**Background**

A toy company that runs its own tool room, parts shop and hand-assembly lines wants a foldable camera quadcopter drone with a hand-held remote. Its customers are beginners who fly in gardens and halls, carry the aircraft in a bag and use their own phone as the screen. It expects to sell 200,000 sets a year.

**Goals**

- Run for 0.11 h at full throttle, on 24 W at a nominal 3.7 V.
- Lift at least 1.3 times its own weight on a part-used battery.
- Weigh no more than 120 g ready to fly.
- Fit within 290 × 290 × 55 mm ready to fly, and 130 × 100 × 55 mm folded.
- Keep the propeller tips off a wall that it drifts into. This protection may come off for packing.
- Hold height and place without the pilot's help, and film from level to straight down.
- Answer the remote at 40 m in the open.
- Recharge from a 5 V micro-USB lead within 2.5 h, but never when freezing or above 45 °C. The battery is swapped without tools and can't go in the wrong way.

**Constraints**

- The remote runs on AA cells (IEC LR6, 49.2 to 50.5 mm long, up to 14.5 mm across), behind a cover that needs a tool.
- It holds phones 65 to 75 mm wide and up to 8 mm thick, with every control free.
- Put away, the remote fits 155 × 90 × 50 mm.
- For its look on the shelf it has two masts that stand up. Each bears 2 N at its tip.
- A push of 10 N on a rotor's mount or on the camera, or a drop of 1 m on to a hard floor, leaves the aircraft fit to fly.
- A set costs no more than 12 US dollars to make, with all tools written off in the first year. Line workers adjust nothing.

# The design

**What flight and handling ask for**

1. **Load cases.** I plan for 113 g, so each rotor carries 0.28 N in hover. At full throttle I want about 165 g from all four, or 0.40 N each. A 10 N push at a rotor, 64 mm from its fold axis, puts 640 N mm into the hinge. That is far more than flight does, so handling sizes the arms.

**Folding sets the heights**

2. **Arms in two layers.** The fold axes stand at x ±32.5 and y ±18, and each arm folds 105° along the flank. In plan, a folded front arm and a folded rear arm cross amidships, so arms at one level can't work. The front arms' tops are 39 mm above the floor and the rear ones' 18.5. The rear hub caps then end at 18.5 + 9.8 = 28.3, under front arms whose undersides are at 29. The rear pair must fold first, because the front legs come to stand in its way.

3. **Two arm mouldings.** Each hand serves one front corner and the opposite rear one. Only the covers under the pods differ, with a leg in front and none behind. That saves two arm tools.

**A drive that lies down**

4. **Geared, with a 106 mm propeller.** 0.40 N through that disc needs at least 0.40^1.5 / √(2 × 1.2 × 0.0088) = 1.7 W of air power. A half-size propeller on the motor's own shaft would double this. At the same efficiency, the four shafts alone would take the whole 24 W.

5. **Motor along the arm.** An upright motor needs 16 mm of can and 3.5 mm of pinion, more than the 18.5 mm under a rear arm's top. It would stand on the floor, and raising both layers to free it makes the folded aircraft thicker. So an 8 × 16 coreless motor lies in the arm and drives a crown wheel.

6. **Gearing 4:1.** A nylon pinion of 9 teeth drives an acetal wheel of 36, module 0.3. The motor's 1.0 mN m gives 1.0 × 4 × 0.85 = 3.4 mN m, which is what the propeller takes at 8,600 rpm. That is 3.1 W at the shaft for 1.7 W of air power. The wheel lies over the pinion with its teeth down, so tooth force and thrust both press it up against the lower bush, and the mesh keeps its depth.

7. **Brushed motors.** Each needs one transistor. Brushless ones would need a three-phase controller each, which the cost aim doesn't allow. A blocked motor would draw 3.7 / 0.55 = 6.7 A through a 3 A plug, so the controller reads a shunt at each motor and holds it to 2.5 A.

8. **Short bearings.** Two bronze bushes stand 3.8 mm apart, middle to middle, in a tube under the pod's roof. The shaft's 0.03 mm of play over their 5.8 mm total length lets a blade tip wander by about 0.3 mm. I accept that to keep the pod flat.

**Arms that stay open, and give way**

9. **Click and stop.** A tooth on each root rides 0.7 mm over an upright leaf of the lower body. I estimate 35 mN m to unlatch it, while the rotor's reaction is 5.8 mN m at peak. Pushed toward its folded place, an arm folds instead of breaking. Pushed further open, a rear arm meets a 2 mm thick horn that reaches 9 mm from its axis. A rubber ring under the root takes up play.

10. **Blades and guards in polypropylene.** They bend where ABS would crack. The blades swing on pins and spin straight. Each guard plugs on with two barbed pegs and spreads three bows, 60° apart, round the outward side.

**Seeing, and holding still**

11. **Two cameras.** The front one tilts by hand from level to straight down. One camera alone would lose the ground whenever it films ahead, so a second looks down all the time and reports drift. A barometer holds height.

**A pack that goes in one way**

12. **Slide-in battery.** An 800 mAh cell lies in a case with chamfered lower edges. Upside down, the case stops at two horns in the mouth. Pinching the tail tab lifts the latch. The flight current runs from cell to socket without crossing the charger board. Charging is at 0.5 A, with a thermistor that blocks it outside 2 to 44 °C. At 1.5 A, a linear charger would put (5 − 3.7) × 1.5 = 2 W into a closed case.

**A phone above the controls**

13. **Two-stage clamp.** The lower jaws must rise to 71 mm above the remote's bottom edge to clear the shoulders. For a 75 mm phone the top bar then climbs 71 + 75 − 64 = 82 mm, and no single rail can do that from a remote 68 mm high. So a slide comes up 43 mm, and the bar runs up to 42 mm further out of it. Two springs of 0.06 N/mm, stretched 36 to 46 mm, hold the phone with 4 to 5.5 N.

14. **Masts.** They fold inward on hinges skewed by 6°, so that they pass each other. They carry no wire. The working aerial is a quarter-wave wire inside the shell.

**What the tools ask of the parts**

- Shells, arms, hubs and keys: ABS, injection moulded. Walls are 1 mm in the aircraft and 1.5 mm in the remote, with about 1° of draft, and 3.2° where the mould halves shut on each other.
- Side cores only in the pod covers, battery case, top bar and masts.
- Pinion in PA6, crown wheel in acetal, window in red polycarbonate.
- Rotor shaft: 420 stainless wire, headed, knurled, hardened and ground.
- Cell contacts: stamped from 0.3 mm 301 strip. Clamp springs: wound from 304 wire.
- Three FR4 boards.
- Bought: motors, bushes, cells, cameras, lamps, video module, switches, sticks, connectors, pins and screws. One size of rubber ring, 4 × 1, does 14 jobs.

**Assembly and service**

1. Press pinions on motors and wheels on shafts. Press the bushes into the arms, push the shafts through and press on the hubs.
2. Lay in rings, motors and leads. Screw on the pod covers, then fit blades and caps.
3. Put rings and arms on the lower body's pivots. Add flight board and nose, and press in the plugs from above. Motor, lamp and video plugs have different numbers of ways.
4. Close the canopy with four screws through the pivots.
5. Fit the belly with its cameras, then battery and guards.
6. In the remote, press the keys on their switches, two of them behind the board. Lay the clamp in the rear shell and the board in the front one. Join the cell leads and close it, so that the two rear keys enter their holes.

Blades come off with one screw per rotor, a motor is reached through three, and the canopy lifts after four. Both motor leads pass the pivot on the folding side, so folding slackens them.

**Check against the brief**

- Run time: 2.96 Wh / 24 W = 0.12 h on paper. To be tested, as a cell gives less at 6.5 A.
- Lift: 165 / 113 = 1.46 times the weight by estimate. To be tested.
- Mass: 113 g by calculation, of 120. The guards' eight side bows take some 0.54 g each of that. Bought parts count at nominal masses, so an aircraft has to be weighed.
- Open size: met, 251 × 259 × 49 mm over the guards, of 290 × 290 × 55.
- Folded size: met with the guards off, 125 × 98 × 49 mm of 130 × 100 × 55. The pods measure 88 mm across, but rear blades that both lay back beside the body would reach about 114. So the outer blade of each rear rotor swings forward past the nose, once the front arms are folded, as their legs bar its way before. Then the front blades set the width, at about 98 mm, and the length is 30 + 47.5 + 47.5 = 125 mm.
- Tips off walls: covered all round. With its middle bow alone, a guard would leave the blades standing about 15 mm beyond it ahead and behind. So it has one more bow to either side, and still fits all four arms. Sideways the guards reach 129 mm from the middle and the blades 126; ahead and behind it is 125 and 117. Whether the 3 mm at the sides and corners outlasts a bow's bending against a wall is to be tested; if not, the bows must reach further out. A wall ahead or behind also pushes the arms toward their folded place, 55 mm from the fold axis, so 35 / 55 = 0.6 N at a guard unlatches its arm. Whether the arms stay open when the aircraft drifts into a wall that way is to be tested. Failing that, the detent's 0.7 mm must grow.
- Holding height and place: to be tested. Filming angle: met, 0 to 90°.
- Range of 40 m: to be tested.
- Charging: 0.8 / 0.5 = 1.6 h plus the taper, about 2 h. To be tested. It is long for a flight of minutes, so a spare pack helps.
- Charging temperature: not shown yet. The cut-offs lie only 2 and 1 °C inside the limits, so the tolerances of thermistor and charger must be worked out. Battery swap: met, with a latch worked by hand. Upside down, the case is 27.8 mm wide where the horns leave 24.4.
- AA cells and cover: met, with three cells behind two screws. Contacts 48.4 mm apart when free grip cells of 49.2 to 50.5 mm in a 52 mm bay, and 14.5 mm ones have 14.6 mm under the door.
- Phones: sizes met. 76 mm passes under the bar's lip, and there is room for 8.9 mm of thickness. Free controls: met, as the phone starts at 71 mm and the highest front key ends at 60. A phone would lie only about 2 mm above keys on the shoulders, too close for a finger. So those two keys sit in the back of the rear shell, where the index fingers lie, with their switches behind the board. They are flush, so that the remote can lie on its back without pressing them.
- Remote put away: met, 137 × 81 × 44 mm over sticks and folded masts, of 155 × 90 × 50.
- Masts: 22 MPa in the hinge lug at 2 N, where ABS bears about 40. The thin cheeks of the mast's fork and the glued joint are to be tested.
- 10 N push and 1 m drop: to be tested. The rear horns are the weak spot. I estimate 1.5° of give at 11 N. A 10 N push puts at least 640 / 9 = 71 N on a horn, so the stress at its foot must be worked out before release, and the 2 mm thickened if ABS can't bear it.
- Cost: not costed. Parts, labour and tools over 200,000 sets have yet to be added up against the 12 dollars. Brushed motors, two arm mouldings and one ring size serve it.
- No adjustment on the line: met. Shoulders, stops and, for the pinion, the press tool set the positions that matter.

design.py (build123d, millimetres) builds the pieces and their assembly, and ends with product, the parts list, where each made piece names the folder of its shop programs. Its other words: bodies: what moves as one, the first standing still; joins: how the copies of a body hold; joints: a tree, each at 0 in the pose drawn; stops: copies that meet at the end of a range; couples: gears, screws, belts and cables; followers: pushed along until they touch; springs: their two ends; cables: drawn only; order: each copy with the way it comes from, and how far; show: about six seconds of the product at work; beside: lies by the product; limbs: a latch, tab or flap that bends as part of its piece; yearly: how many are made in a year; spec: the ratings, loads, sizes and flows of such a product; drives: what moves each axis; balances: it walks, flies, swims or balances. Part 1 of 4:

FILE: design.py
"""Folding camera quadcopter with its remote. The nose points to -x."""

from functools import cache
from math import acos, cos, pi, radians, sin, tan

from build123d import *


# ---------------------------------------------------------------- axes
PIVOT_X, PIVOT_Y = 32.5, 18
ARM_L = 64  # pivot to rotor
ARM_SWEEP = 30  # from abeam
FRONT_Z, REAR_Z = 39, 18.5  # tops of the arms
FRONT_FOLD, REAR_FOLD = 105, 105
CAMERA_X, CAMERA_Z, CAMERA_TILT = -49, 17, 90
BLADE_PIN_R, BLADE_SWING = 5.5, 96
# name: fore or aft, side, angle of the hub, angles of its two blades
CORNERS = {"front left": (-1, -1, -15, (-4, 5)), "front right": (-1, 1, 8, (-19, 9)),
           "rear left": (1, -1, -98, (-16, -24)), "rear right": (1, 1, -29, (-7, 12))}

# ---------------------------------------------------------------- moulding and screws
WALL, DRAFT, INSIDE_R = 1, 1, 0.6
S_PILOT, S_CLEAR, S_BOSS = 1.1, 1.6, 3.4  # for the 1.4 screws
M_PILOT, M_CLEAR = 1.35, 1.9  # 1.7
L_PILOT, L_CLEAR = 1.75, 2.4  # 2.2

# ---------------------------------------------------------------- body
# x, height of the crown, half width and height of the crease, slope of the facet outside it
CROWN = [(-70, 41.7, 13.2, 41.4, 0.28), (-56, 44.3, 12.9, 43.8, 0.31), (-42, 45.3, 12.6, 44.7, 0.33), (-28, 45.2, 12.3, 44.6, 0.33), (-14, 44.5, 12, 43.9, 0.35),
         (0, 43.5, 11.5, 42.9, 0.39), (14, 42.3, 10.8, 41.7, 0.43), (28, 40.8, 10, 40.3, 0.45), (42, 38.5, 9, 38.1, 0.45)]
ROOF_HALF, CANOPY_EDGE, CANOPY_INSIDE, CREASE_W, CREASE_DROP = 30, 1.1, 0.45, 0.15, 0.25
ROOF_POINTS, ROOF_STOCK = [-2.4, -1.8, -1.35, -1, -0.6, 0, 0.6, 1, 1.35, 1.8, 2.4], 0.12  # across a section whose creases lie at 1
# half outlines, nose to tail
PLAN_LOW = [(-67.8, 6, 20), (-65.8, 13.7, 3), (-55.3, 22.7, 3), (-40, 24.7, 40), (-20.4, 25.5, 1.5), (-13.1, 16.6), (28, 16.6, 20), (40.6, 15.7, 2.5)]
PLAN_TOP = [(-67.2, 6, 20), (-65.2, 13.3, 3), (-55, 22.1, 3), (-40, 24.1, 40), (-20.7, 24.9, 1.5), (-13.5, 15.7), (25, 14.2, 20), (34.4, 9.6, 2.5)]
WAIST_Z, TOP_Z = 31, 46
# A shoulder over each rear arm. In plan it grows out of the side in a curve; its top sweeps down from the side and is rounded at the edge.
SHOULDER = [(3, 12), (3, 15.7), (10.2, 16.1, 9), (20, 24.4, 2.5), (31, 24.7, 4), (39.8, 18.4, 3), (40, 12)]
SHOULDER_TOP = [(3, 12), (3, 15.4), (10.6, 15.8, 9), (20.2, 24, 2.5), (27, 24.3, 4), (34.2, 16, 3), (34.4, 12)]
SHOULDER_KNEE, SHOULDER_HIGH, SHOULDER_EDGE = 21, 38, 1.2  # heights between which the one plan becomes the other
SHOULDER_SWEEP = {0: [(27, 23.4), (17, 29.5, 7), (15.8, 37.5)], 42: [(27, 23.4), (15.8, 30.2, 7), (11.6, 37.5)]}  # at x: its y, z
SHOULDER_RIBS, SHOULDER_Z = (23.4, 25, 26.6), 25
SHUT_OFF = 3.2  # lean of the edges of openings, where the mould's halves shut on each other
SEAM_NOSE, SEAM_WING, SEAM_WAIST, SEAM_TAIL = 39.3, 37.3, 28.5, 16.8
NOSE_X = -55.4
SEAM = [(-90, SEAM_NOSE), (NOSE_X - 0.2, SEAM_NOSE), (NOSE_X + 0.2, SEAM_WING), (-13.7, SEAM_WING), (-13, SEAM_WAIST), (7.6, SEAM_WAIST),
        (8.5, REAR_Z + 0.3), (21, REAR_Z + 0.3), (21.2, SEAM_TAIL), (70, SEAM_TAIL)]
CHIN = [(-61.8, 6), (-60.8, 12.6), (-53, 17.9), (-40, 20.8), (-31, 24.6), (-20.8, 25), (-17, 16), (-17, 10)]
CHEEK = [(-67.3, 6), (-65.3, 13.5), (-55.1, 22.3), (-40, 24.3), (-31, 24.8), (-20.6, 25.2), (-16.8, 16.1), (-16.8, 10)]
CHIN_Z, DECK_Z, KEEL_Z = 29, 17, 8.6
TUB = [(DECK_Z, -40.3, 39.6, 15.5), (SEAM_WAIST, -42, 39.9, 16.3), (SEAM_WING, -42.3, 40.1, 16.5)]  # z, x from, x to, half width
KEEL_X = 2.2
KEEL = [(2.5, 13.4), (26, 14.9), (39.3, 14.9)]  # half outline of its floor
# The haunch round each rear pocket, at the keel and at the shoulder: its buttress grows out of the side in a curve, and its floor is the pocket's lip.
HAUNCH_LOW = [(5, 11), (5, 13.2), (11.8, 13.7, 7), (21, 23.2, 1.5), (31.2, 24.3, 2), (39.3, 18.4, 1), (39.3, 11)]
HAUNCH_HIGH = [(4, 11), (4, 15.3), (10.2, 15.6, 7), (20.3, 24, 1.5), (31.2, 24.5, 2), (39.5, 18.5, 1), (39.5, 11)]
LIP_T = 1.7
FRONT_STOP_X, REAR_STOP_X = -19.3, 19  # wall ends that the folded arms meet
REAR_JAMB = [(REAR_STOP_X, 16.4), (16.8, 16.95), (10, 18)]  # along the side of the folded arm
# Each rear arm opens against a horn of the haunch, which stands on the pocket's lip and steps down beside the root
HORN_KNEE, HORN_L, HORN_T, HORN_STEP = 3.5, 9, 2, 2.5  # from the pivot to its step and to its end; its thickness; the step's depth
# Detent: a tooth on each root rides 0.7 over an upright leaf of the lower body and drops behind its edge as the arm meets its open stop
DETENT_FACE, DETENT_LIFT, DETENT_L, DETENT_T = 4.3, 0.7, 15, 1.6  # from the pivot to the leaf; the leaf's length, and its thickness at the tip
DETENT_BACK, DETENT_ON, DETENT_EDGE_R, DETENT_GAP = 3, 4.1, 0.2, 1  # its width to each side of that edge, and the room round it
DETENT_BEND = 3.5  # degrees that the tooth bends it
BUTTON_X, BUTTON_D, BUTTON_SLIT, BUTTON_NECK, BUTTON_ROOT = -13.4, 7.4, 0.8, 3.4, -6.6
BUTTON_STEM_X, BUTTON_GAP, BUTTON_NECK_T = BUTTON_X - 1, 0.1, 0.9  # a far stem and a thin neck keep its strain under 1%
WINDOW_X, WINDOW_Z, WINDOW_L, WINDOW_W, WINDOW_SLOPE = 6.5, 43, 21, 4.2, 5
NOSE_BROW = [(-67, 6), (-65, 13.4), (-55, 23), *CHEEK[3:]]
NOSE_BACK, NOSE_HALF, NOSE_RELIEF, NOSE_BAR = NOSE_X - 0.35, 20.7, 1.3, 1.2  # its rear face and half width; depth of its pockets; width of its bars
EYE_Y, EYE_Z, EYE_X = 14.9, 35.1, NOSE_BACK
EYE_FRAME = [(9.9, 32.9), (13.2, 31.1), (16.2, 31.3), (19.6, 37), (18.9, 38.2), (13.2, 38.2)]  # y, z round the sunk field of an eye
EYE_MOAT, EYE_SHIELD, EYE_TUBE_D = 0.6, 0.4, 5.2  # round the raised shield in that field, and how far the shield lies under the frame
GRILLE_Z, GRILLE_H, GRILLE_Y, GRILLE_LEAN = (32, 34.6, 37.2), 1.5, (3.3, 7, 10.6), 0.6  # rows of slots, and the slanted bars between them
NOSE_TONGUE = (CHIN_Z + WALL + 0.05, GRILLE_Z[0] - GRILLE_H / 2)
PIN_D, PIN_SPLIT = 4, -4.5  # pivot boss, and where it meets the canopy's post below the arm's top
RING_CORD, RING_GAP = 1, 0.8  # O-ring 4 x 1, squeezed by a fifth
BOARD_Z, BOARD_T = 31, 1
BOARD_OUTLINE = [(-28, 11.5), (-4.5, 11.5), (-3, 14.9), (18, 14.9)]
BOARD_SCREWS = [(-25, -8), (-25, 8)]
LEDGE_X = 5
BELLY_Z, BELLY_CHIN_X = 7.5, -38
BELLY_SCREWS = [(-33, -11.2), (-33, 11.2)]
BELLY_TAB_X = 6.5
DOWN_CAMERA_X = -6
WIFI_X, WIFI_L, WIFI_W, WIFI_T = -24.5, 24, 16, 1.3
FORK_IN, FORK_OUT, FORK_R, FORK_SCREW_X = 10.5, 14.7, 4, -43.2
HEAD_HALF, HEAD_FRONT, HEAD_BACK, HEAD_LOW, HEAD_HIGH, LENS_Z = 9, 11, 4.3, -4.7, 8.4, 2
FORK_SEAT, FORK_PEG_X = CAMERA_Z - 3, 3.6  # the screw's seat, and the peg that keeps the cap from turning
TRUNNION_D, LENS_D = 4, 5.6
SENSOR_W, SENSOR_T, SENSOR_SEAT, SENSOR_RIB = 8, 3, -8.6, 3.4  # camera module, its shoulder in the head and the ribs that form it

# ---------------------------------------------------------------- battery
PACK_X0, PACK_X1, PACK_HALF, PACK_Z0, PACK_Z1, PACK_WALL = -16, 41.1, 13.9, 18, 28.8, 1
PACK_KEY = 1.8  # the case is chamfered underneath: its nose leads it in, and upside down it stops at two horns in the mouth
CELL_X, CELL_L, CELL_W, CELL_T = 19.15, 41.5, 25, 9  # the room over it is for swelling
BAY_HALF, BAY_TOP, RAIL_Y, GUIDE_X, GUIDE_Y = 14.15, 30, 7, -9, 12.5
# The latch is a tongue under the case. Pinching it toward the pull tab lifts its barb over the notch in the tail.
LATCH_X, LATCH_END, LATCH_W, LATCH_Z, LATCH_ROOT_T, LATCH_TIP_T = 22, 47.5, 11, 14.1, 2.4, 1.6
LATCH_CATCH_X, LATCH_BARB, LATCH_BEND, LATCH_RIB_X, TAB_T = 38.25, 1, 4.6, 5, 1.5
PACK_BOARD_X, PACK_BOARD_L, PACK_BOARD_Y, PACK_BOARD_Z = -8.85, 12, (-12, 2.3), 20.8
PACK_RIBS, PACK_RIB_T, PACK_PEGS = (PACK_BOARD_X - 3.5, PACK_BOARD_X + 3.5), 1.2, [(-5.35, -11.2), (-14, 1.5)]  # two ribs carry board and socket, and the lid's pegs hold them down
PLUG_X, PLUG_Y, USB_Y, PLUG_PITCH, PLUG_HOLE = PACK_X0 - 2, 6, -5.5, 2.54, 1.2
CHARGE_LAMP = (-3.6, 0.6)  # on the battery board
SOCKET_NOSE_W, SOCKET_BODY_W, SOCKET_T = 5.2, 6.8, 2.6  # the pack's socket, which is crimped to the cell's leads
PLUG_Z = PACK_BOARD_Z + BOARD_T + SOCKET_T / 2

# ---------------------------------------------------------------- plugs: Molex Pico-EZmate, pressed in from above; the leads leave toward -y
WAY_PITCH, SOCKET_BACK, SOCKET_FRONT, SOCKET_H, SOCKET_FLOOR, PLUG_H, PLUG_FRONT, PLUG_LEAD_Z = 1.2, 2, -2.5, 1.4, 0.3, 1.55, -2, 0.95
PLUG_GRIP = 0.04  # wider than its socket
# x, y and turn of each socket on its board
MOTOR_SOCKETS = [(-13.7, -7.8, -90), (-13.7, 7.8, -90), (14.2, -11.2, 90), (14.2, 11.2, 90)]
LAMP_SOCKETS, LINK_SOCKET, CELLS_SOCKET = [(0.6, -11.2, -90), (0.6, 11.2, -90)], (-24.4, 0, -90), (0, 55.5, 0)  # the lamps' have three ways, so that no lead fits another's socket

# ---------------------------------------------------------------- arm: x runs from the pivot to the rotor, z = 0 is its top
ARM_H, ARM_HALF, ARM_TIP_HALF = 10, 5.7, 5.35
ROOT_HALF, ROOT_TOP, ROOT_BOTTOM, ROOT_L = 5, -2, -8, 13.5
ROOT_CEILING, ROOT_END_R, LEAD_GAP_X = ROOT_TOP - 2.1, 4.2, 5  # both leads leave on the folding side, short of this x
ROOT_RIB_X, ROOT_RIB_LEAD = 13, 2  # the rib that meets the folding stop, and its notches for the leads
STEP_NEAR, STEP_FAR = 14.8, 18.6  # the slanted step, on the outer and on the folding side
VENT_X, VENT_PITCH, VENT_Y, VENT_D = 43.2, 4.4, 2.1, 1.9
POD_R, POD_SEAM, POD_BOTTOM, POD_WELL = 9.6, -8, -12.6, 0.5
POD_REBATE, POD_NOTCH_W, POD_NOTCH_H, OIL_HOLE_X, OIL_HOLE_D = 0.4, 4.6, 1.3, -5.4, 1.3
EAR_X, EAR_Y, EAR_TOP, EAR_BOTTOM = -9.6, 6.5, -3, -11  # screw ears, from the rotor axis
NECK_X, TONGUE_X, TONGUE_SCREW_X, COVER_T = -12.5, -42.5, -37, 1.1
LEG_TIP = -FRONT_Z
SOCKET_Y, SOCKET_Z, PEG_D = 6.2, -10.45, 2.4

# ---------------------------------------------------------------- rotor drive
MOTOR_D, MOTOR_L, MOTOR_SHAFT, MOTOR_FACE, MOTOR_Z = 8, 16, 1, -10, -5.1
SADDLES = (-14.2, -23.5)
MOTOR_RING_X = MOTOR_FACE - MOTOR_L - RING_GAP / 2  # an O-ring presses the can against its front stop, so that it cannot turn
LEAD_D, LEAD_Z, LEAD_GRIP_X = 0.8, -5.6, -34  # two ribs grip the motor's leads
MODULE, PINION_TEETH, WHEEL_TEETH, SHIFT, BACKLASH, PRESSURE = 0.3, 9, 36, 0.3, 0.12, 20
PINION_L, PINION_X, PINION_BORE = 3.5, -8.3, 0.98
PINION_TIP_R = MODULE * (PINION_TEETH / 2 + 1 + SHIFT)
# The wheel lies over the pinion with its teeth down: tooth force and thrust both hold it up against the lower bush, in the mesh as drawn.
WHEEL_IN, WHEEL_OUT, WHEEL_TIP, WHEEL_ROOT = 5.3, 6.1, MOTOR_Z + 1.2, MOTOR_Z + 1.9
WHEEL_HUB_D, WHEEL_HUB_TOP, WHEEL_HUB_BOTTOM, WHEEL_WEB = 3.8, -6.3, -10, 1
WHEEL_CUP_R, WHEEL_CUP_FLOOR = 3.15, WHEEL_HUB_TOP - 0.4  # inside of the cup that reaches round the bearing tube
RATIO = WHEEL_TEETH / PINION_TEETH
BUSH_BORE, BUSH_D, BUSH_L = 1.5, 3, 2
BUSH_TOP = POD_WELL - 1  # the upper bush lies sunk and the hub's neck follows it down, so that the shaft's end sits over two diameters deep
BUSH_Z = (WHEEL_HUB_TOP + 0.02, BUSH_TOP - BUSH_L)
TUBE_D, BUSH_RIBS, BUSH_RIB_D, BUSH_CRUSH = 5.6, 6, 0.6, 0.02  # each bush crushes six ribs in a clear bore, which spares the tube
END_FLOAT = 0.1  # left when the hub bottoms on the shaft's ground end; less than the 0.13 under the teeth's tips
SHAFT_D, SHAFT_TOP, SHAFT_HEAD_D, SHAFT_HEAD_T = BUSH_BORE - 0.03, 3.3, 2.6, 0.6
SHAFT_SEAT_D, SHAFT_END_D = 1.55, 1.35  # knurled for wheel and hub; with its knurl the end still passes the bushes
WHEEL_BORE, HUB_SEAT = SHAFT_SEAT_D - 0.06, SHAFT_END_D - 0.02

# ---------------------------------------------------------------- propeller and guard
HUB_L, HUB_W, HUB_NECK_D = 17, 6.4, 4
NECK_WELL_D = HUB_NECK_D + 0.4  # in the pod's roof, over the upper bush
HUB_Z, HUB_FLOOR, BLADE_Z, BLADE_ROOT_T, CAP_Z, CAP_TOP, CAP_SEAT = 4.6, 5.8, 5.9, 1.9, 8, 9.8, 8.5
BLADE_PIN_D, BLADE_EYE_R, HUB_BLOCK_L = 3, 2.8, 4.6
# from the pin: radius, leading edge, trailing edge, pitch, thickness, height of the section on the pin's line
BLADE = [(3.5, 2.4, -2.9, 10, 1, 0.8), (8, 4.4, -6.5, 18.5, 1.1, 0.6), (12.5, 4.9, -7.5, 21, 1.1, 0.5), (47.5, 2.3, -3.3, 13, 0.85, 0.2)]
BLADE_TIP_R = 2.7
BLADE_EDGE = 0.55  # land at the edges
GUARD_PATH = [(5, SOCKET_Z), (10, SOCKET_Z), (28, -9.2), (42, -6.8), (51, -2.8), (56.5, 2.2), (59.8, 7.8)]
GUARD_T = 2.3
GUARD_OUT = [(-2.2, 11.3), (30, 11.2), (57.6, 10), (61.5, 5.6)]
GUARD_IN = [(-6, 9.6), (7, 9.5), (30, 9), (55, 7.7), (57.6, 5.2)]
GUARD_SPREAD, GUARD_SIDE_OUT, GUARD_SIDE_IN = 60, [(5, 5.8), *GUARD_OUT[2:]], [(4, 3.9), *GUARD_IN[3:]]  # the bows to either side, which cover the blades ahead and behind

# ---------------------------------------------------------------- remote: x to the right, y up, z = 0 is its face
REMOTE_AT, REMOTE_TURN = (205, -24.3, 0), -52  # clear of the guards that are drawn off the folding arms
R_WALL, R_SEAM, R_BACK, R_EDGE, R_BACK_EDGE = 1.5, -9, -32, 2.5, 2.5
R_OUTLINE = [(30, 0, 300), (65.8, 4.5, 10), (68.4, 36, 250), (66.2, 66, 6), (46, 68, 150)]
R_BACK_OUTLINE = [(30, 0, 170), (61, 6, 10), (63.5, 34, 110), (61, 55, 7), (43, 62, 40)]
R_GROOVES = [[(33, 51.7), (45, 64.1), (70, 62.3)], [(32.7, 16.5), (45.4, 5.4), (69, 12.2)]]
R_GROOVE_DEPTH = 0.5
R_DIP, R_RIM_T = [(39.7, 65), (46.5, 68.9), (46.5, 75)], 2  # the face's rim dips between the shoulders, in front of the top bar
STICK_X, STICK_Y, STICK_SWING = 48.3, 33, 25
MOUND_R, MOUND_TOP_R, MOUND_H, MOUND_BLEND, STICK_HOLE = 15.7, 12.3, 3.6, 1.8, 19.4
DOME_R, STEM_D, KNOB_D, KNOB_Z, KNOB_H, KNOB_RIBS = 11.3, 5.4, 13, 14.2, 3.2, 18
KEYS = [(s * x, y) for s in (-1, 1) for x, y in ((55.6, 56.8), (27.3, 45.3), (22.6, 32.3), (22.6, 18.8))]
KEY_D, KEY_TOP, KEY_TRAVEL, KEY_DISH_D, KEY_DISH = 7.2, 1.3, 0.25, 9.8, 0.5
KEY_FLANGE = -R_WALL - 0.4  # clear of the shell, which must not hold the switch down
BACK_KEYS = [(s * 52, 47) for s in (-1, 1)]  # under the index fingers; flush with the back, so that the remote can lie on it
SLIDER_Y, SLIDER_L, SLIDER_W, SLIDER_TRAVEL = 32, 7, 5, 2
LAMPS = [(13.4 + 4.7 * k, 54.3) for k in range(4)]
# The top bar lies in a well between the shoulders. It is the upper jaw of the phone clamp, and carries the antennas.
BAR_Y, BAR_T, BAR_FRONT, BAR_LIP, BAR_LIP_HALF = 65.9, 2, -2.8, 1.6, 27
BAR_RAMP = [(39.8, BAR_Y), (44.2, 67.6), (45.3, 67.6)]  # its ends rise to the shoulders
BAR_BACK = [(45.3, -16.2, 1.5), (38, -20.8, 20), (14, -23.8, 100)]  # x, z of its rear edge
WELL = [(43, 62), (45.85, 66), (45.85, 75)]  # at the seam
WELL_INSIDE = [(43.8, 60.5), (47.05, 65), (47.05, 75)]
WELL_Y, BAR_UNDER = WELL[0][1], BAR_Y - BAR_T
# The clamp draws out in two stages. A slide with two hollow legs lifts the lower jaws over the shoulders, and two rubber rings hold it there.
RAIL_X, SLIDE_TRAVEL, BAR_TRAVEL, CLAMP_WALL, CLAMP_PLAY = 34.5, 43, 42, 1.2, 0.15
LEG_HALF, LEG_FRONT, LEG_RIM, LEG_END, LEG_LUG, BRIDGE_BACK = 4.8, -13, -19.7, 4, 2.5, -23
LEG_BACK, RAIL_HALF = LEG_RIM - CLAMP_WALL, LEG_HALF - CLAMP_WALL - CLAMP_PLAY
RAIL_FRONT, RAIL_RIM, RAIL_END, RAIL_FOOT = LEG_FRONT - CLAMP_WALL - CLAMP_PLAY, LEG_RIM + 1.15, 5.6, 3
JAW_Y, JAW_T, JAW_TIP, JAW_LIP, JAW_LIP_T, JAW_GUSSET = 28, 2, -2.3, 2.5, 1.3, 7
GUIDE_RIB_X, GUIDE_RIB_Y, STOP_RIB_Y = RAIL_X + 3.2, 47, LEG_END + LEG_LUG + SLIDE_TRAVEL
GUIDE_RIB_PLAY = 0.05
DRAG_Y, DRAG_GAP = 53.6, RING_GAP - GUIDE_RIB_PLAY  # O-ring 4 x 1 behind each leg, squeezed by a fifth with the leg on its guide rib
SPRING_D, SPRING_WIRE, SPRING_COILS, SPRING_FREE, SPRING_PIN_D, SPRING_PINS = 3.8, 0.4, 95, 44, 2.2, (7.4, 60.6)
SPRING_L, SPRING_Z = SPRING_PINS[1] - SPRING_PINS[0] - SPRING_PIN_D, LEG_RIM + 0.15 + SPRING_D / 2
ANTENNA_X, ANTENNA_Z, ANTENNA_BASE_D, ANTENNA_BASE_T, ANTENNA_HEEL, ANTENNA_L, ANTENNA_T = 36, -10, 13, 1.6, 4, 64, 6
ANTENNA_BASE_Y, ANTENNA_PEG = BAR_Y - 0.2, (2.4, 1.5, 1.5)  # half width, half depth and length of the peg under a base
ANTENNA_LEAN, ANTENNA_SET = 5, (0, 10)  # outward at the stop; how far each is folded in from there
ANTENNA_SKEW, ANTENNA_SLOT, ANTENNA_PIN_D = 6, 3.2, 2  # both hinges are skewed alike, so that the masts fold past each other
ANTENNA_Y = ANTENNA_BASE_Y + ANTENNA_BASE_T + ANTENNA_HEEL
R_BOARD_Z, R_BOARD_T = -11, 1.6  # top of the board
R_BOARD_OUTLINE = [(44, 7), (61, 11), (62, 36), (61, 63.6), (48, 64.8), (44, 60), (GUIDE_RIB_X + 1.3, 60), (GUIDE_RIB_X + 1.3, GUIDE_RIB_Y - 0.8, 1),
                   (RAIL_X + 1.6, GUIDE_RIB_Y - 0.8), (RAIL_X + 1.6, JAW_Y - JAW_GUSSET - 1, 1), (RAIL_X - 1.6, JAW_Y - JAW_GUSSET - 1, 1), (RAIL_X - 1.6, 60)]  # slotted for the jaws
R_SCREWS = [(s * x, y) for s in (-1, 1) for x, y in ((43.5, 11.8), (43.5, 54))]
STICK_Z = R_BOARD_Z + 6  # the sticks' pivot
AA_D, AA_L, AA_PITCH, AA_Y, AA_Z = 14.3, 50.3, 14.8, 29.5, -23.3  # IEC LR6
AA_BAY_L, AA_BAY_W, AA_FLOOR = 52, 44.6, -16  # the bay's ends stop the leaves before they take a set
DOOR_L, DOOR_W, DOOR_T, DOOR_SCREW_X = 74, 48, 1.4, 33
DOOR_CUP_D, DOOR_CUP_H, DOOR_SEAT = 6.8, 3.2, 1.9  # the screws' heads lie sunk
CONTACT_T, CONTACT_H, CONTACT_W, CONTACT_LEG, CONTACT_LEAF, CONTACT_TAG = 0.3, 14.4, 12, 2, 6, 1.2
CONTACT_BEND = 12  # drawn free: the tips stand 48.4 apart and press cells of 49.2 to 50.5 with 1.4 to 4.3 N
CONTACT_SLOT = CONTACT_T + 0.05  # it keeps a contact upright while the bay is empty
CONTACT_WEB = AA_PITCH - CONTACT_W + 2 * CONTACT_LEG  # between a bridge's leaves, so that each leaf bears on the wall at both sides


# ================================================================ drawing aids
def whole(half):
    """A closed anticlockwise outline from its +y half, given from -x to +x."""
    return [(x, -y, *r) for x, y, *r in half] + half[::-1]


def both_sides(half):
    """A closed anticlockwise outline from its +x half, given from -y to +y."""
    return half + [(-x, y, *r) for x, y, *r in half[::-1]]


def on_side(points, side):
    return [(x, side * y, *r) for x, y, *r in points]


def oblong(x0, x1, y0, y1, r=0):
    return [(x0, y0, r), (x1, y0, r), (x1, y1, r), (x0, y1, r)]


def corners(points):
    """Each corner with its radius and the directions into and out of it."""
    at = [Vector(p[0], p[1]) for p in points]
    return [(p, points[k][2] if len(points[k]) > 2 else 0, (p - at[k - 1]).normalized(), (at[(k + 1) % len(at)] - p).normalized()) for k, p in enumerate(at)]


def inset(points, d):
    """The outline moved inward by d."""
    turn = 1 if sum(a[0] * b[1] - a[1] * b[0] for a, b in zip(points, points[1:] + points[:1])) > 0 else -1
    moved = []
    for p, r, a, b in corners(points):
        q = p + Vector(-a.Y - b.Y, a.X + b.X) * (turn * d / (1 + a.dot(b)))
        moved.append((q.X, q.Y, r and max(r - d * turn * (1 if a.cross(b).Z > 0 else -1), 0.2)))
    return moved


def outline(points, z=0):
    """A wire through (x, y) or (x, y, corner radius) at height z."""
    ends, edges = [], []
    for p, r, a, b in corners(points):
        p, half = p + Vector(0, 0, z), acos(min(a.dot(b), 1)) / 2
        ends.append((p - a * r * tan(half), p + (b - a).normalized() * r * (1 / cos(half) - 1) if r else None, p + b * r * tan(half)))
    for (start, middle, end), after in zip(ends, ends[1:] + ends[:1]):
        if middle is not None:
            edges.append(Edge.make_three_point_arc(start, middle, end))
        edges.append(Edge.make_line(end, after[0]))
    return Wire(edges)


def stack(*levels):
    """A ruled solid through (z, outline) levels."""
    return Solid.make_loft([outline(points, z) for z, points in levels], ruled=True)


def prism(points, z0, z1, draft=DRAFT):
    """The outline at z0, drawn to z1 and narrowing by the draft (widening, if that is negative)."""
    return stack((z0, points), (z1, inset(points, abs(z1 - z0) * tan(radians(draft)))))


def block(x0, x1, y0, y1, z0, z1, draft=0):
    return prism(oblong(x0, x1, y0, y1), z0, z1, draft)


def boss(x, y, d, z0, z1, draft=0.6):
    """A round boss or core pin, d across at z0 and narrowing toward z1."""
    foot, h = Plane((x, y, z0), x_dir=(1, 0, 0), z_dir=(0, 0, 1 if z1 > z0 else -1)), abs(z1 - z0)
    return Solid.make_cone(d / 2, d / 2 - h * tan(radians(draft)), h, foot) if draft else Solid.make_cylinder(d / 2, h, foot)


def pin(x, y, d, z0, z1, lead=0.3):
    """A boss with a lead-in at its end."""
    up, r = (1 if z1 > z0 else -1), d / 2 - abs(z1 - z0) * tan(radians(0.6))
    return turned([(0, z0), (d / 2, z0), (r, z1 - up * lead), (r - lead, z1), (0, z1)], x, y)


def rod(d, start, end):
    way = Vector(end) - Vector(start)
    return Solid.make_cylinder(d / 2, way.length, Plane(start, z_dir=way))


def turned(points, x=0, y=0):
    """A profile of (radius, z) revolved about the upright through x, y."""
    return Solid.revolve(Face(Plane.XZ * outline(points)), 360, Axis.Z).translate((x, y, 0))


def across(points, half=60):
    """A side view of (x, z), drawn out to both sides."""
    return Solid.extrude(Face(Plane.XZ.offset(half) * outline(points)), (0, 2 * half, 0))


def under(origin, normal):
    """All that lies under a slanted plane."""
    return Solid.make_box(300, 300, 100, Plane(origin, x_dir=Vector(0, 1, 0).cross(Vector(normal)), z_dir=normal)).translate(
        Plane(origin, x_dir=Vector(0, 1, 0).cross(Vector(normal)), z_dir=normal).from_local_coords((-150, -150, -100)) - Vector(origin))


def eased(room, end=0, r=INSIDE_R):
    """A room whose floor (0) or ceiling (-1) meets its walls in a fillet."""
    return room.fillet(r, room.faces().sort_by(Axis.Z)[end].edges())


def arm_place(fore_aft, side):
    return Pos(fore_aft * PIVOT_X, side * PIVOT_Y, FRONT_Z if fore_aft < 0 else REAR_Z) * Rot(0, 0, side * (90 - fore_aft * ARM_SWEEP))


PIVOTS = [(f * PIVOT_X, s * PIVOT_Y, FRONT_Z if f < 0 else REAR_Z) for f, s, *_ in CORNERS.values()]
WINDOW_PLACE = Pos(WINDOW_X, 0, WINDOW_Z) * Rot(0, WINDOW_SLOPE, 0)
SWITCH_H, PLUNGER_D = 5, 3.5  # tactile switch: board to the top of its plunger


# ================================================================ body
@cache
def roof(depth):
    """All under the crown and the two facets that fall away from it at sharp creases, lowered by depth."""
    sections = []
    for x, top, y, z, slope in CROWN:
        foot = z - CREASE_DROP - depth
        half = [(y, z), (y + CREASE_W, foot), (ROOF_HALF, foot - slope * (ROOF_HALF - y - CREASE_W)), (ROOF_HALF, 0)][1 if depth else 0:]
        ring = [(x, u, v) for u, v in half] + [(x, -u, v) for u, v in half[::-1]]
        sections.append(Wire([Edge.make_three_point_arc(ring[-1], (x, 0, top - depth), ring[0]), *(Edge.make_line(p, q) for p, q in zip(ring, ring[1:]))]))
    return Solid.make_loft(sections)


def smooth_roof():
    """One smooth face just over crown and facets, on which the canopy's edge is rounded before they are cut."""
    sections = []
    for x, top, y, z, slope in CROWN:
        points = [Vector(x, w * y, ROOF_STOCK + (top - (top - z) * w * w if abs(w) <= 1 else z - CREASE_DROP - slope * ((abs(w) - 1) * y - CREASE_W))) for w in ROOF_POINTS]
        ring = [points[-1], (x, points[-1].Y, 0), (x, points[0].Y, 0), points[0]]
        sections.append(Wire([Edge.make_spline(points, parameters=ROOF_POINTS), *(Edge.make_line(p, q) for p, q in zip(ring, ring[1:]))]))
    return Solid.make_loft(sections)


def rim_of(faces):
    """The edges round a patch of faces."""
    edges = [edge for face in faces for edge in face.edges()]
    return [edge for edge in edges if sum(edge.is_same(other) for other in edges) == 1]


def shoulder(depth):
    """The right shoulder, or what lies that deep under it."""
    low, top = inset(SHOULDER, depth), inset(SHOULDER_TOP, depth)
    form = stack((SEAM_TAIL - 1 - depth, low), (SHOULDER_KNEE, inset(low, 0.1)), (SHOULDER_HIGH, top))
    form &= Plane.YZ * stack(*((x, inset([*sweep, (5, sweep[-1][1]), (5, 0), (sweep[0][0], 0)], depth)) for x, sweep in SHOULDER_SWEEP.items()))
    if not depth:
        slope = [face for face in form.faces() if face.normal_at().Z > 0.45 and face.normal_at().Y > 0.2 and abs(face.normal_at().X) < 0.1]
        form = form.fillet(SHOULDER_EDGE, [edge for edge in rim_of(slope) if edge.center().Y > SHOULDER[2][1] + 1])
    return form


@cache
def canopy_form(depth):
    """The canopy's skin with its two shoulders, or what lies that deep under it."""
    low, top = inset(whole(PLAN_LOW), depth), inset(whole(PLAN_TOP), depth)
    form = stack((SEAM_TAIL - 1.5 - depth, low), (WAIST_Z, inset(low, 0.3)), (TOP_Z, top))
    if depth in (0, WALL):
        form = eased(form & smooth_roof().translate((0, 0, -depth * 1.08)), -1, CANOPY_INSIDE if depth else CANOPY_EDGE)
    return (form & roof(depth * 1.08)) + shoulder(depth) + shoulder(depth).mirror(Plane.XZ)


def under_seam():
    return across([(70, -20), (-90, -20), *SEAM])


def tail_opening():
    return block(36, 70, -BAY_HALF, BAY_HALF, BAY_TOP, 10, -SHUT_OFF)


def window_outline(grow):
    return oblong(-WINDOW_L / 2 - grow, WINDOW_L / 2 + grow, -WINDOW_W / 2 - grow, WINDOW_W / 2 + grow, WINDOW_W / 2 + grow - 0.1)


def window_slot():
    return Pos(WINDOW_X, 0, 0) * prism(window_outline(0.15), WINDOW_Z - 3, TOP_Z, -0.6)


def make_canopy():
    with BuildPart() as canopy:
        add(canopy_form(0))
        add(canopy_form(WALL), mode=Mode.SUBTRACT)
        add(under_seam(), mode=Mode.SUBTRACT)
        add(tail_opening(), mode=Mode.SUBTRACT)
        for side in (-1, 1):  # three fine ribs on each shoulder
            add([boss(x, side * 24.2, 1.2, SEAM_TAIL, SHOULDER_Z - 1) for x in SHOULDER_RIBS])
        inside = canopy_form(WALL / 2)
        for x, y, z in PIVOTS:  # posts that enter the arms' roots and take the body screws
            ribs = [Pos(x, y, 0) * Rot(0, 0, a) * block(-4, 4, -0.6, 0.6, z + ROOT_TOP, TOP_Z, -0.6) for a in (-45, 45)]  # the root bears on them
            add((boss(x, y, PIN_D + 1, z + ROOT_TOP, TOP_Z, -0.6) + ribs) & inside)
            add(pin(x, y, PIN_D, z + ROOT_TOP, z + PIN_SPLIT))
            add(boss(x, y, M_PILOT + 0.05, z + PIN_SPLIT, z + 1.5, 0.5), mode=Mode.SUBTRACT)
        for side in (-1, 1):  # pegs that hold the board on its ledges, and guides that keep the battery off the rear motors' leads
            add(boss(LEDGE_X, side * 14, 1.8, BOARD_Z + BOARD_T + 0.1, TOP_Z, -0.6) & inside)
            add(prism(on_side(oblong(24.4, 25.5, BAY_HALF + 0.15, 17), side), PACK_Z0 + 2, TOP_Z, -0.6) & inside)
            # a ramped rib holds the battery's nose down to the plug
            guide = prism(on_side(oblong(GUIDE_X - 3, GUIDE_X + 3.8, GUIDE_Y - 0.55, GUIDE_Y + 0.55), side), BAY_TOP - 0.05, TOP_Z, -0.55)
            add((guide & inside) - under((GUIDE_X, 0, BAY_TOP - 0.05), (-0.35, 0, 1)))
        # seat of the light window
        add((Pos(WINDOW_X, 0, 0) * prism(window_outline(1.2), WINDOW_Z - 4, TOP_Z, -1) & inside) - WINDOW_PLACE * block(-20, 20, -9, 9, -9, -1.4))
        add(window_slot(), mode=Mode.SUBTRACT)
        # power button: a tongue of the skin with a stem down to the switch
        add(block(BUTTON_X + BUTTON_D / 2 - 0.6, BUTTON_ROOT, -BUTTON_NECK / 2 - 0.4, BUTTON_NECK / 2 + 0.4, WINDOW_Z - 2, TOP_Z) & roof(BUTTON_NECK_T), mode=Mode.SUBTRACT)
        add(boss(BUTTON_STEM_X, 0, 1.8, BOARD_Z + BOARD_T + SWITCH_H + BUTTON_GAP, TOP_Z, -1) & inside)
        ring = boss(BUTTON_X, 0, BUTTON_D - 1.8, WINDOW_Z, TOP_Z, 0) - boss(BUTTON_X, 0, BUTTON_D - 2.7, WINDOW_Z, TOP_Z, 0)
        add(ring + block(BUTTON_X - 0.25, BUTTON_X + 0.25, -1.4, 1.4, WINDOW_Z, TOP_Z) - roof(0.15), mode=Mode.SUBTRACT)
        with BuildSketch(Plane.XY.offset(WINDOW_Z - 1)):
            for grow, mode in ((BUTTON_SLIT, Mode.ADD), (0, Mode.SUBTRACT)):
                with Locations((BUTTON_X, 0)):
                    Circle(BUTTON_D / 2 + grow, mode=mode)
                    Rectangle(BUTTON_ROOT - BUTTON_X, BUTTON_NECK + 2 * grow, align=(Align.MIN, Align.CENTER), mode=mode)
            with Locations(*((BUTTON_ROOT, s * (BUTTON_NECK + BUTTON_SLIT) / 2) for s in (-1, 1))):  # the slits end round
                Circle(BUTTON_SLIT / 2)
        extrude(amount=4, mode=Mode.SUBTRACT)
    return canopy.part


def cheeks(depth, top):
    """The nose between chin and canopy, or what lies that deep inside it."""
    chin, cheek = inset(whole(CHIN), depth * 1.15), inset(whole(CHEEK), depth * 1.15)
    form = stack((CHIN_Z, chin), (SEAM_WING, cheek), (top, inset(cheek, -0.02 * (top - SEAM_WING))))
    return form - block(-90, 0, -40, 40, 0, CHIN_Z + depth) if depth > 0 else form


def tub_form(depth):
    return stack(*((z + (depth if z == DECK_Z else 0), oblong(x0 + depth, x1 - depth, depth - y, y - depth)) for z, x0, x1, y in TUB))


def haunch(depth):
    """The right haunch, or what lies that deep inside it."""
    return stack((KEEL_Z + depth, inset(HAUNCH_LOW, depth * 1.1)), (REAR_Z + 0.4, inset(HAUNCH_HIGH, depth * 1.1)))


@cache
def hull_form(depth):
    """The lower body's skin, or what lies that deep inside it."""
    _, _, tail, half = TUB[0]
    deck = [(KEEL_X, half), (KEEL[1][0], half), (tail, half)]
    levels = [(KEEL_Z + depth, inset(whole(KEEL), depth)), (DECK_Z + depth, inset(whole(deck), depth))]
    if depth == WALL:
        return eased(tub_form(depth)) + eased(stack(*levels, (DECK_Z + depth + 1, inset(whole(deck), depth - 0.02)))) + eased(cheeks(depth, SEAM_NOSE + 1))
    return tub_form(depth) + stack(*levels) + cheeks(depth, SEAM_NOSE + 1)


def buttress_cores():
    """The hollow behind each buttress."""
    behind_jamb = prism([(0, 0), (REAR_STOP_X - 2, 0), (REAR_STOP_X - 2, 15.3), (0, 17.8)], KEEL_Z, REAR_Z + 1, -0.6)
    return [core := haunch(WALL) & behind_jamb, core.mirror(Plane.XZ)]


def arm_pockets():
    """The room that each root sweeps. The walls' ends are its stops."""
    pockets = []
    for f, s, *_ in CORNERS.values():
        way, top = Vector(f * sin(radians(ARM_SWEEP)), cos(radians(ARM_SWEEP))), FRONT_Z if f < 0 else REAR_Z
        edge = Vector(f * PIVOT_X, PIVOT_Y) + Vector(f * way.Y, -f * way.X) * (ROOT_HALF + 0.02)
        near, far, stop = edge - way * 4, edge + way * 30, FRONT_STOP_X if f < 0 else REAR_STOP_X
        points = [(near.X, near.Y), (stop, near.Y), (stop, 16.55), (stop - f * 8, 17.5), (stop - f * 8, far.Y), (far.X, far.Y)]
        if f > 0:
            points[2:5] = [*REAR_JAMB, (REAR_JAMB[-1][0], far.Y)]
        pockets.append(prism(on_side(points, s), top + ROOT_BOTTOM - 0.3, top + 3, -SHUT_OFF))
    return pockets


def horns():
    """The rear arms' open stops, with the gussets that tie them to the lips."""
    back = ROOT_HALF + HORN_T
    plan = [(2, -2), (HORN_L, 3, 2), (HORN_L, back, 0.6), (0, back + 0.5)]
    return [arm_place(1, s) * prism(on_side(plan, -s), KEEL_Z - REAR_Z, 0, -DRAFT) for s in (-1, 1)]


def over_horns():
    plan = oblong(HORN_KNEE, HORN_L + 1, ROOT_HALF - 1, ROOT_HALF + HORN_T + 2)
    return [arm_place(1, s) * prism(on_side(plan, -s), SEAM_TAIL - HORN_STEP - REAR_Z, 0, -SHUT_OFF) for s in (-1, 1)]


def nose_opening():
    return block(-90, NOSE_X - 0.25, -40, 40, CHIN_Z + WALL, 50, -SHUT_OFF)


def detent_plan(x, y, grow, back=DETENT_BACK, r=0):
    """The leaf of the pivot at x, y, seen from above at its root."""
    f, s, face = x / PIVOT_X, y / PIVOT_Y, PIVOT_Y - DETENT_FACE
    grow += DETENT_L * tan(radians(0.6))
    return [(f * u, s * v, r) for u, v, _ in oblong(PIVOT_X - back - grow, PIVOT_X + DETENT_ON + grow, face - DETENT_T - grow, face + grow)]


def detent_leaf(x, y, z):
    """It is wider under the root's top plate than where the tooth meets it."""
    root = z + ROOT_TOP - DETENT_L
    leaf, finger = (prism(detent_plan(x, y, 0, back, DETENT_EDGE_R + 0.16), root, z + ROOT_TOP, 0.6) for back in (DETENT_BACK, 0))
    return leaf - (block(x - 9, x + 9, y - 9, y + 9, z + ROOT_CEILING - 0.3, TOP_Z) - finger)


FOOT_FLOOR = REAR_Z + ROOT_TOP - DETENT_L  # the rear leaves stand in the hollow feet


def foot_cores():
    return [prism(detent_plan(x, y, DETENT_GAP - 0.15, r=0.5), FOOT_FLOOR, SEAM_TAIL + 1, -0.6) for x, y, _ in PIVOTS[2:]]


def latch_notch():
    return block(37, 45, -LATCH_W / 2 - 0.3, LATCH_W / 2 + 0.3, LATCH_Z - 0.2, PACK_Z0 + 3, -1)


def battery_sill():
    """It carries the pack in the mouth, with a ramp, and a horn under each of the pack's chamfers."""
    tail, half = TUB[0][2], PACK_HALF - PACK_KEY + 0.1
    passage = lambda drop: [(-half, PACK_Z0 - drop), (half, PACK_Z0 - drop), (half + 4, PACK_Z0 + 4 - drop), (-half - 4, PACK_Z0 + 4 - drop)]
    sill = block(tail - WALL, tail - 0.02, -BAY_HALF + 0.05, BAY_HALF - 0.05, SEAM_TAIL, PACK_Z0 + 1.4, 0.6)
    return sill - Plane.YZ * stack((tail - 2, passage(0)), (tail - 0.6, passage(0)), (tail, passage(0.6)))


def pivot_bores():
    return [boss(x, y, M_CLEAR + 0.1, z + PIN_SPLIT + 0.1, z - 10.2) for x, y, z in PIVOTS]


BELLY_BOSSES = [*((x, y, DECK_Z) for x, y in BELLY_SCREWS), (BELLY_TAB_X, 0, KEEL_Z)]


def belly_pilots():
    return [boss(x, y, S_PILOT + 0.06, z - 0.1, z + 5.2) for x, y, z in BELLY_BOSSES]

def make_lower_body():
    floor, deck = KEEL_Z + WALL, DECK_Z + WALL
    with BuildPart() as hull:
        add(hull_form(0))
        add([haunch(0), haunch(0).mirror(Plane.XZ)])
        add(horns())
        add([hull_form(WALL), *buttress_cores()], mode=Mode.SUBTRACT)
        add(under_seam(), mode=Mode.INTERSECT)
        for side in (-1, 1):  # the front lips are thicker than the floor
            add(prism(on_side([(-38.5, 15.4), (-19.4, 15.4), (-21.8, 24), (-31, 23.7), (-39.5, 20.4)], side), CHIN_Z + 0.5, FRONT_Z + ROOT_BOTTOM - 0.3, 0))
        add(battery_sill())
        add([*arm_pockets(), *over_horns(), nose_opening(), latch_notch()], mode=Mode.SUBTRACT)
        add([pin(x, y, PIN_D, z + ROOT_BOTTOM - 0.5, z + PIN_SPLIT) for x, y, z in PIVOTS])  # hollow pivot bosses
        add([boss(x, y, S_BOSS, z + 0.5, z + 5) for x, y, z in BELLY_BOSSES])
        for x, y, z in PIVOTS[:2]:  # the front leaves stand on pedestals that two ribs tie to the wall
            root, side = z + ROOT_TOP - DETENT_L, y / PIVOT_Y
            add(prism(detent_plan(x, y, 0, r=DETENT_EDGE_R + 0.16), root, deck - 0.2, -0.6))
            add([prism(on_side(oblong(u - 0.55, u + 0.55, PIVOT_Y - DETENT_FACE - 0.5, 15.1), side), deck - 0.2, root, 0.6) for u in (x - DETENT_ON + 1, x + DETENT_BACK - 1)])
        add([prism(detent_plan(x, y, DETENT_GAP + WALL - 0.15, r=1.5), 0, KEEL_Z + 0.1, -0.6) for x, y, _ in PIVOTS[2:]])  # feet
        add(foot_cores(), mode=Mode.SUBTRACT)
        add([detent_leaf(*pivot) for pivot in PIVOTS])
        add([*pivot_bores(), *belly_pilots()], mode=Mode.SUBTRACT)
        for x, y in BOARD_SCREWS:
            add(boss(x, y, S_BOSS + 0.3, deck - 0.5, BOARD_Z))
            add(boss(x, y, S_PILOT + 0.05, BOARD_Z, BOARD_Z - 5.5, 0.5), mode=Mode.SUBTRACT)
        for side in (-1, 1):  # battery rails and guides, board ledges, buttresses behind the folding stops
            add(block(KEEL_X + 0.6, TUB[0][2] - 0.6, side * RAIL_Y - 0.6, side * RAIL_Y + 0.6, floor - 0.2, PACK_Z0, 0.6))
            add(prism(on_side(oblong(GUIDE_X - 0.7, GUIDE_X + 0.7, PACK_HALF + 0.05, 15.3), side), deck - 0.2, PACK_Z1 - 2, 0.55))
            add(prism(on_side(oblong(KEEL_X + 0.6, LEDGE_X + 2.2, BAY_HALF - 0.3, 15.2), side), floor - 0.2, deck - 0.2, 0.55) & hull_form(WALL / 2))
            add(prism(on_side(oblong(LEDGE_X - 2, LEDGE_X + 2, BAY_HALF - 0.1, 15.3), side), deck - 0.2, BOARD_Z, 0.55))
            add(prism(on_side(oblong(FRONT_STOP_X + 0.1, FRONT_STOP_X + 2.3, 11.8, 17), side), deck - 0.2, SEAM_WING - 0.3, 0.55) & tub_form(WALL / 2))
            add(prism(on_side(oblong(REAR_STOP_X - 2.4, REAR_STOP_X - 0.6, 11.5, 14.8), side), floor - 0.2, SEAM_TAIL - 0.3, 0.55))
        # the plug on the flight board comes down into this holder, which takes the battery's push and pull
        slot, mouth = oblong(PLUG_X - 0.93, PLUG_X + 0.93, PLUG_Y - 3.03, PLUG_Y + 3.03), PLUG_Z + 1.8
        add(block(PLUG_X - 2.1, PACK_X0 - 0.05, PLUG_Y - 4.2, PLUG_Y + 4.2, deck - 0.2, mouth, 0.6))
        add(stack((deck + 0.5, slot), (mouth - 0.6, inset(slot, -0.06)), (mouth, inset(slot, -0.5))), mode=Mode.SUBTRACT)
        add(block(PLUG_X, PACK_X0 + 1, PLUG_Y - 2, PLUG_Y + 2, PLUG_Z - 1, 30), mode=Mode.SUBTRACT)
        add(block(WIFI_X - 3, WIFI_X + 1, -4, 4, DECK_Z - 1, deck + 1), mode=Mode.SUBTRACT)  # way for the WiFi plug
        add(block(CAMERA_X - 7.2, CAMERA_X - 6, -3, 3, CHIN_Z + 0.1, CAMERA_Z + HEAD_HIGH - 0.15, 2))  # the camera's upper stop
    return hull.part


def nose_wedge():
    """The room between chin and canopy, with draft toward the front."""
    return Plane.YZ * prism(oblong(-NOSE_HALF, NOSE_HALF, CHIN_Z + WALL, SEAM_NOSE - 0.05), NOSE_BACK, NOSE_BACK - 20, 0.6)


def nose_form(depth):
    """The nose's face, which leans back under the canopy's brow, or what lies that deep behind it."""
    return stack((CHIN_Z, inset(whole(CHIN), depth * 1.1)), (SEAM_NOSE + 1, inset(whole(NOSE_BROW), depth * 1.1)))


def grille_slots():
    """Three rows of slots between bars that slant like the eyes' frames."""
    slots = []
    for z in GRILLE_Z:
        low, high = z - GRILLE_H / 2, z + GRILLE_H / 2
        edge = lambda y, way, at: (y + GRILLE_LEAN * (at - EYE_Z) + way * NOSE_BAR / 2, at)
        slots.append(both_sides([edge(GRILLE_Y[0], -1, low), edge(GRILLE_Y[0], -1, high)]))
        for inner, outer in zip(GRILLE_Y, GRILLE_Y[1:]):
            slot = [edge(inner, 1, low), edge(outer, -1, low), edge(outer, -1, high), edge(inner, 1, high)]
            slots += [[(side * y, at) for y, at in slot] for side in (-1, 1)]
    return [Plane.YZ * prism(slot, -59, -70, -0.6) for slot in slots]


def make_nose():
    with BuildPart() as nose:
        add(nose_form(0))
        add(nose_form(NOSE_RELIEF + WALL), mode=Mode.SUBTRACT)
        for side in (-1, 1):  # each eye: a sunk field in its frame, a raised shield in the field, and a tube for the lamp
            field = [(side * y, z) for y, z in EYE_FRAME]
            add(Plane.YZ * prism(field, NOSE_BACK - WALL, -70, -0.6) - nose_form(NOSE_RELIEF), mode=Mode.SUBTRACT)
            add(Plane.YZ * prism(inset(field, EYE_MOAT), NOSE_BACK - WALL / 2, -70, 0.6) & (nose_form(EYE_SHIELD) - nose_form(NOSE_RELIEF + 0.5)))
            add(Plane.YZ * boss(side * EYE_Y, EYE_Z, EYE_TUBE_D, EYE_X, -70, -0.6) & nose_form(NOSE_RELIEF + 0.3))
            add(Plane.YZ * boss(side * EYE_Y, EYE_Z, 3, -50, -70, 0), mode=Mode.SUBTRACT)
        add(grille_slots(), mode=Mode.SUBTRACT)
        add(nose_wedge(), mode=Mode.INTERSECT)
        add(Plane.YZ * prism(oblong(-1.3, 1.3, *NOSE_TONGUE), CHIN[0][0] + 1, NOSE_BACK, 0.55))  # a tongue over the chin, whose free end takes the gate
    return nose.part


def make_window():
    with BuildPart() as window:
        add(prism(window_outline(1), -1.4, -2.3, 3))
        add(prism(window_outline(0), -1.4, 0.1, 3))
    return window.part


def fork_half(up):
    """One half of a camera bearing with its arm, about the trunnion's axis: above it (1) or below (-1)."""
    half, back = (FORK_OUT - FORK_IN) / 2, 7.7 if up > 0 else 11
    grooves = [rod(3 * FORK_R, (0, y - 0.25, 0), (0, y + 0.25, 0)) - rod(2 * FORK_R - 0.6, (0, -5, 0), (0, 5, 0)) for y in (-0.7, 0.7)]
    side = rod(2 * FORK_R, (0, -5, 0), (0, 5, 0)) - grooves + block(0, back, -5, 5, 0, up * (FORK_R - 0.6))
    return side & prism(oblong(-FORK_R - 1, back, -half, half), 0, up * (FORK_R + 1))


FORK_Y = (FORK_IN + FORK_OUT) / 2


def trunnion_seat(side, y=0):
    return rod(TRUNNION_D + 0.2, (0, y - side * 3, 0), (0, y + side * 1.1, 0))


def belly_form(depth):
    _, front, _, half = TUB[0]
    rear = KEEL_X - 0.1 + 3 * depth
    return stack((BELLY_Z + depth, oblong(BELLY_CHIN_X + depth, rear, depth - half + 0.4, half - 0.4 - depth)),
                 (DECK_Z, oblong(front + depth, rear, depth - half - 0.2, half + 0.2 - depth)))


def belly_wells():
    return [boss(x, y, 3.1, BELLY_Z - 0.1, DECK_Z - 1.2) for x, y in BELLY_SCREWS]


def belly_openings():
    """The open rear, and the notch for the camera's ribbon."""
    return [block(KEEL_X - 0.15, 30, -30, 30, BELLY_Z + WALL, 20, -SHUT_OFF), block(-42, -37, -3.5, 3.5, DECK_Z - 1.5, 18)]


def under_gussets():
    return under((TUB[0][1], 0, DECK_Z), (-1.43, 0, 1))


def make_belly():
    floor, half = BELLY_Z + WALL, SENSOR_W / 2 + 0.1
    with BuildPart() as belly:
        add(belly_form(0))
        for side in (-1, 1):
            add(Pos(CAMERA_X, side * FORK_Y, CAMERA_Z) * fork_half(-1))
        for y in (-6, 6):  # gussets, at which the camera stops when it looks down
            add(block(CAMERA_X - HEAD_LOW - 0.25, BELLY_CHIN_X + 0.2, y - 0.65, y + 0.65, DECK_Z, 9.5, 0.6) & under_gussets())
        add(eased(belly_form(WALL)), mode=Mode.SUBTRACT)
        add(belly_openings(), mode=Mode.SUBTRACT)
        for side in (-1, 1):
            add(Pos(CAMERA_X, side * FORK_Y, CAMERA_Z) * trunnion_seat(side), mode=Mode.SUBTRACT)
            add([boss(FORK_SCREW_X, side * FORK_Y, d, 10, z, 0) for d, z in ((S_CLEAR, 18), (2.9, FORK_SEAT))], mode=Mode.SUBTRACT)
            add(boss(CAMERA_X + FORK_PEG_X, side * FORK_Y, 1.2, 18, CAMERA_Z - 1.4, 0), mode=Mode.SUBTRACT)
        add(prism(oblong(0, BELLY_TAB_X + 2.5, -2.5, 2.5, 1), KEEL_Z, BELLY_Z))  # screw tab
        for x, y in BELLY_SCREWS:
            post = [(x - 2.6, abs(y) - 2.6, 2.5), (x + 2.6, abs(y) - 2.6, 2.5), (x + 2.6, 17), (x - 2.6, 17)]
            add(prism(on_side(post, y / abs(y)), floor - 0.2, DECK_Z, 0.6) & belly_form(WALL / 2))
        add(belly_wells(), mode=Mode.SUBTRACT)
        add([boss(x, y, S_CLEAR, 5, 18, 0) for x, y in [*BELLY_SCREWS, (BELLY_TAB_X, 0)]], mode=Mode.SUBTRACT)
        # frame and window of the downward camera, vents beside the WiFi board
        add(block(DOWN_CAMERA_X - half - 1, DOWN_CAMERA_X + half + 1, -half - 1, half + 1, floor - 0.2, floor + 2.8))
        add(block(DOWN_CAMERA_X - half, DOWN_CAMERA_X + half, -half, half, floor + 1.8, floor + 3), mode=Mode.SUBTRACT)
        add(boss(DOWN_CAMERA_X, 0, LENS_D + 1.6, floor + 2, floor, 0), mode=Mode.SUBTRACT)
        add(boss(DOWN_CAMERA_X, 0, LENS_D, 5, 12, 0), mode=Mode.SUBTRACT)
        add([block(x, x + 1.4, s * 10.8 - 2, s * 10.8 + 2, 5, floor + 0.5) for x in range(-26, -4, 4) for s in (-1, 1)], mode=Mode.SUBTRACT)
    return belly.part


def make_fork_cap(side=1):
    with BuildPart() as cap:
        add(fork_half(1))
        add(trunnion_seat(side), mode=Mode.SUBTRACT)
        add(pin(FORK_PEG_X, 0, 1.1, 0, -1.2, 0.2))
        add(boss(FORK_SCREW_X - CAMERA_X, 0, S_PILOT, -1, 5, 0), mode=Mode.SUBTRACT)
    return cap.part


def make_left_fork_cap():
    return make_fork_cap(-1)


HEAD = oblong(-HEAD_HALF, HEAD_HALF, HEAD_LOW, HEAD_HIGH, 1.8)


def head_room(depth):
    return Plane.YZ * prism(inset(HEAD, depth), HEAD_BACK + 1, depth - HEAD_FRONT, 0.8)


def camera_seat():
    """Four ribs with a square pocket for the module. Two run on along the sides, and the back lies on their ends."""
    front, half, mouth = WALL - HEAD_FRONT, SENSOR_W / 2 + 0.05, SENSOR_SEAT + SENSOR_T - 0.4
    square = lambda grow: oblong(-half - grow, half + grow, LENS_Z - half - grow, LENS_Z + half + grow)
    ribs = [block(-10, 10, z - 0.6, z + 0.6, front, HEAD_BACK - WALL, 0.55) for z in (LENS_Z - SENSOR_RIB, LENS_Z + SENSOR_RIB)]
    ribs += [block(y - 0.55, y + 0.55, -10, 10, front, mouth, 0.55) for y in (-SENSOR_RIB, SENSOR_RIB)]
    pocket = stack((SENSOR_SEAT, square(0)), (mouth - 0.6, square(0.02)), (mouth, square(0.6)))
    return Plane.YZ * (ribs[0] + ribs[1:] - pocket - block(2.2 - HEAD_HALF, HEAD_HALF - 2.2, -10, 10, mouth, HEAD_BACK, -0.8)) & head_room(WALL / 2)


def make_camera_housing():
    with BuildPart() as housing:
        add(Plane.YZ * stack((-HEAD_FRONT, inset(HEAD, 0.25)), (0, HEAD), (HEAD_BACK, inset(HEAD, 0.05))))
        fillet(housing.faces().sort_by(Axis.X)[0].edges(), 0.7)
        add(rod(2 * FORK_R, (0, RING_GAP - FORK_IN, 0), (0, FORK_IN - RING_GAP, 0)))
        add(rod(TRUNNION_D, (0, -FORK_Y - 0.9, 0), (0, FORK_Y + 0.9, 0)))
        add(head_room(WALL + 0.1), mode=Mode.SUBTRACT)
        add(camera_seat())
        add(rod(LENS_D, (-12, 0, LENS_Z), (0, 0, LENS_Z)), mode=Mode.SUBTRACT)
        add(Plane.YZ * prism(oblong(-6, 6, -3, -1.6, 0.6), -12, 0.2 - HEAD_FRONT, 0), mode=Mode.SUBTRACT)  # shallow slot under the lens
    return housing.part


def make_camera_back():
    with BuildPart() as back:
        add(Plane.YZ * prism(inset(HEAD, WALL + 0.18), HEAD_BACK, HEAD_BACK - WALL, 0.8))
        add(block(0, 6, -3.5, 3.5, -2, -0.8), mode=Mode.SUBTRACT)  # for the ribbon
    return back.part


def make_camera():
    """Image sensor in its lens holder; it looks along +z from the holder's face."""
    with BuildPart() as camera:
        Box(SENSOR_W, SENSOR_W, SENSOR_T, align=(Align.CENTER, Align.CENTER, Align.MAX))
        add(turned([(0, 0), (LENS_D / 2 - 0.1, 0), (LENS_D / 2 - 0.1, 2.6), (2.2, 2.6), (1.1, 2.1), (0.7, 2.1), (0, 2.3)]))
    return camera.part
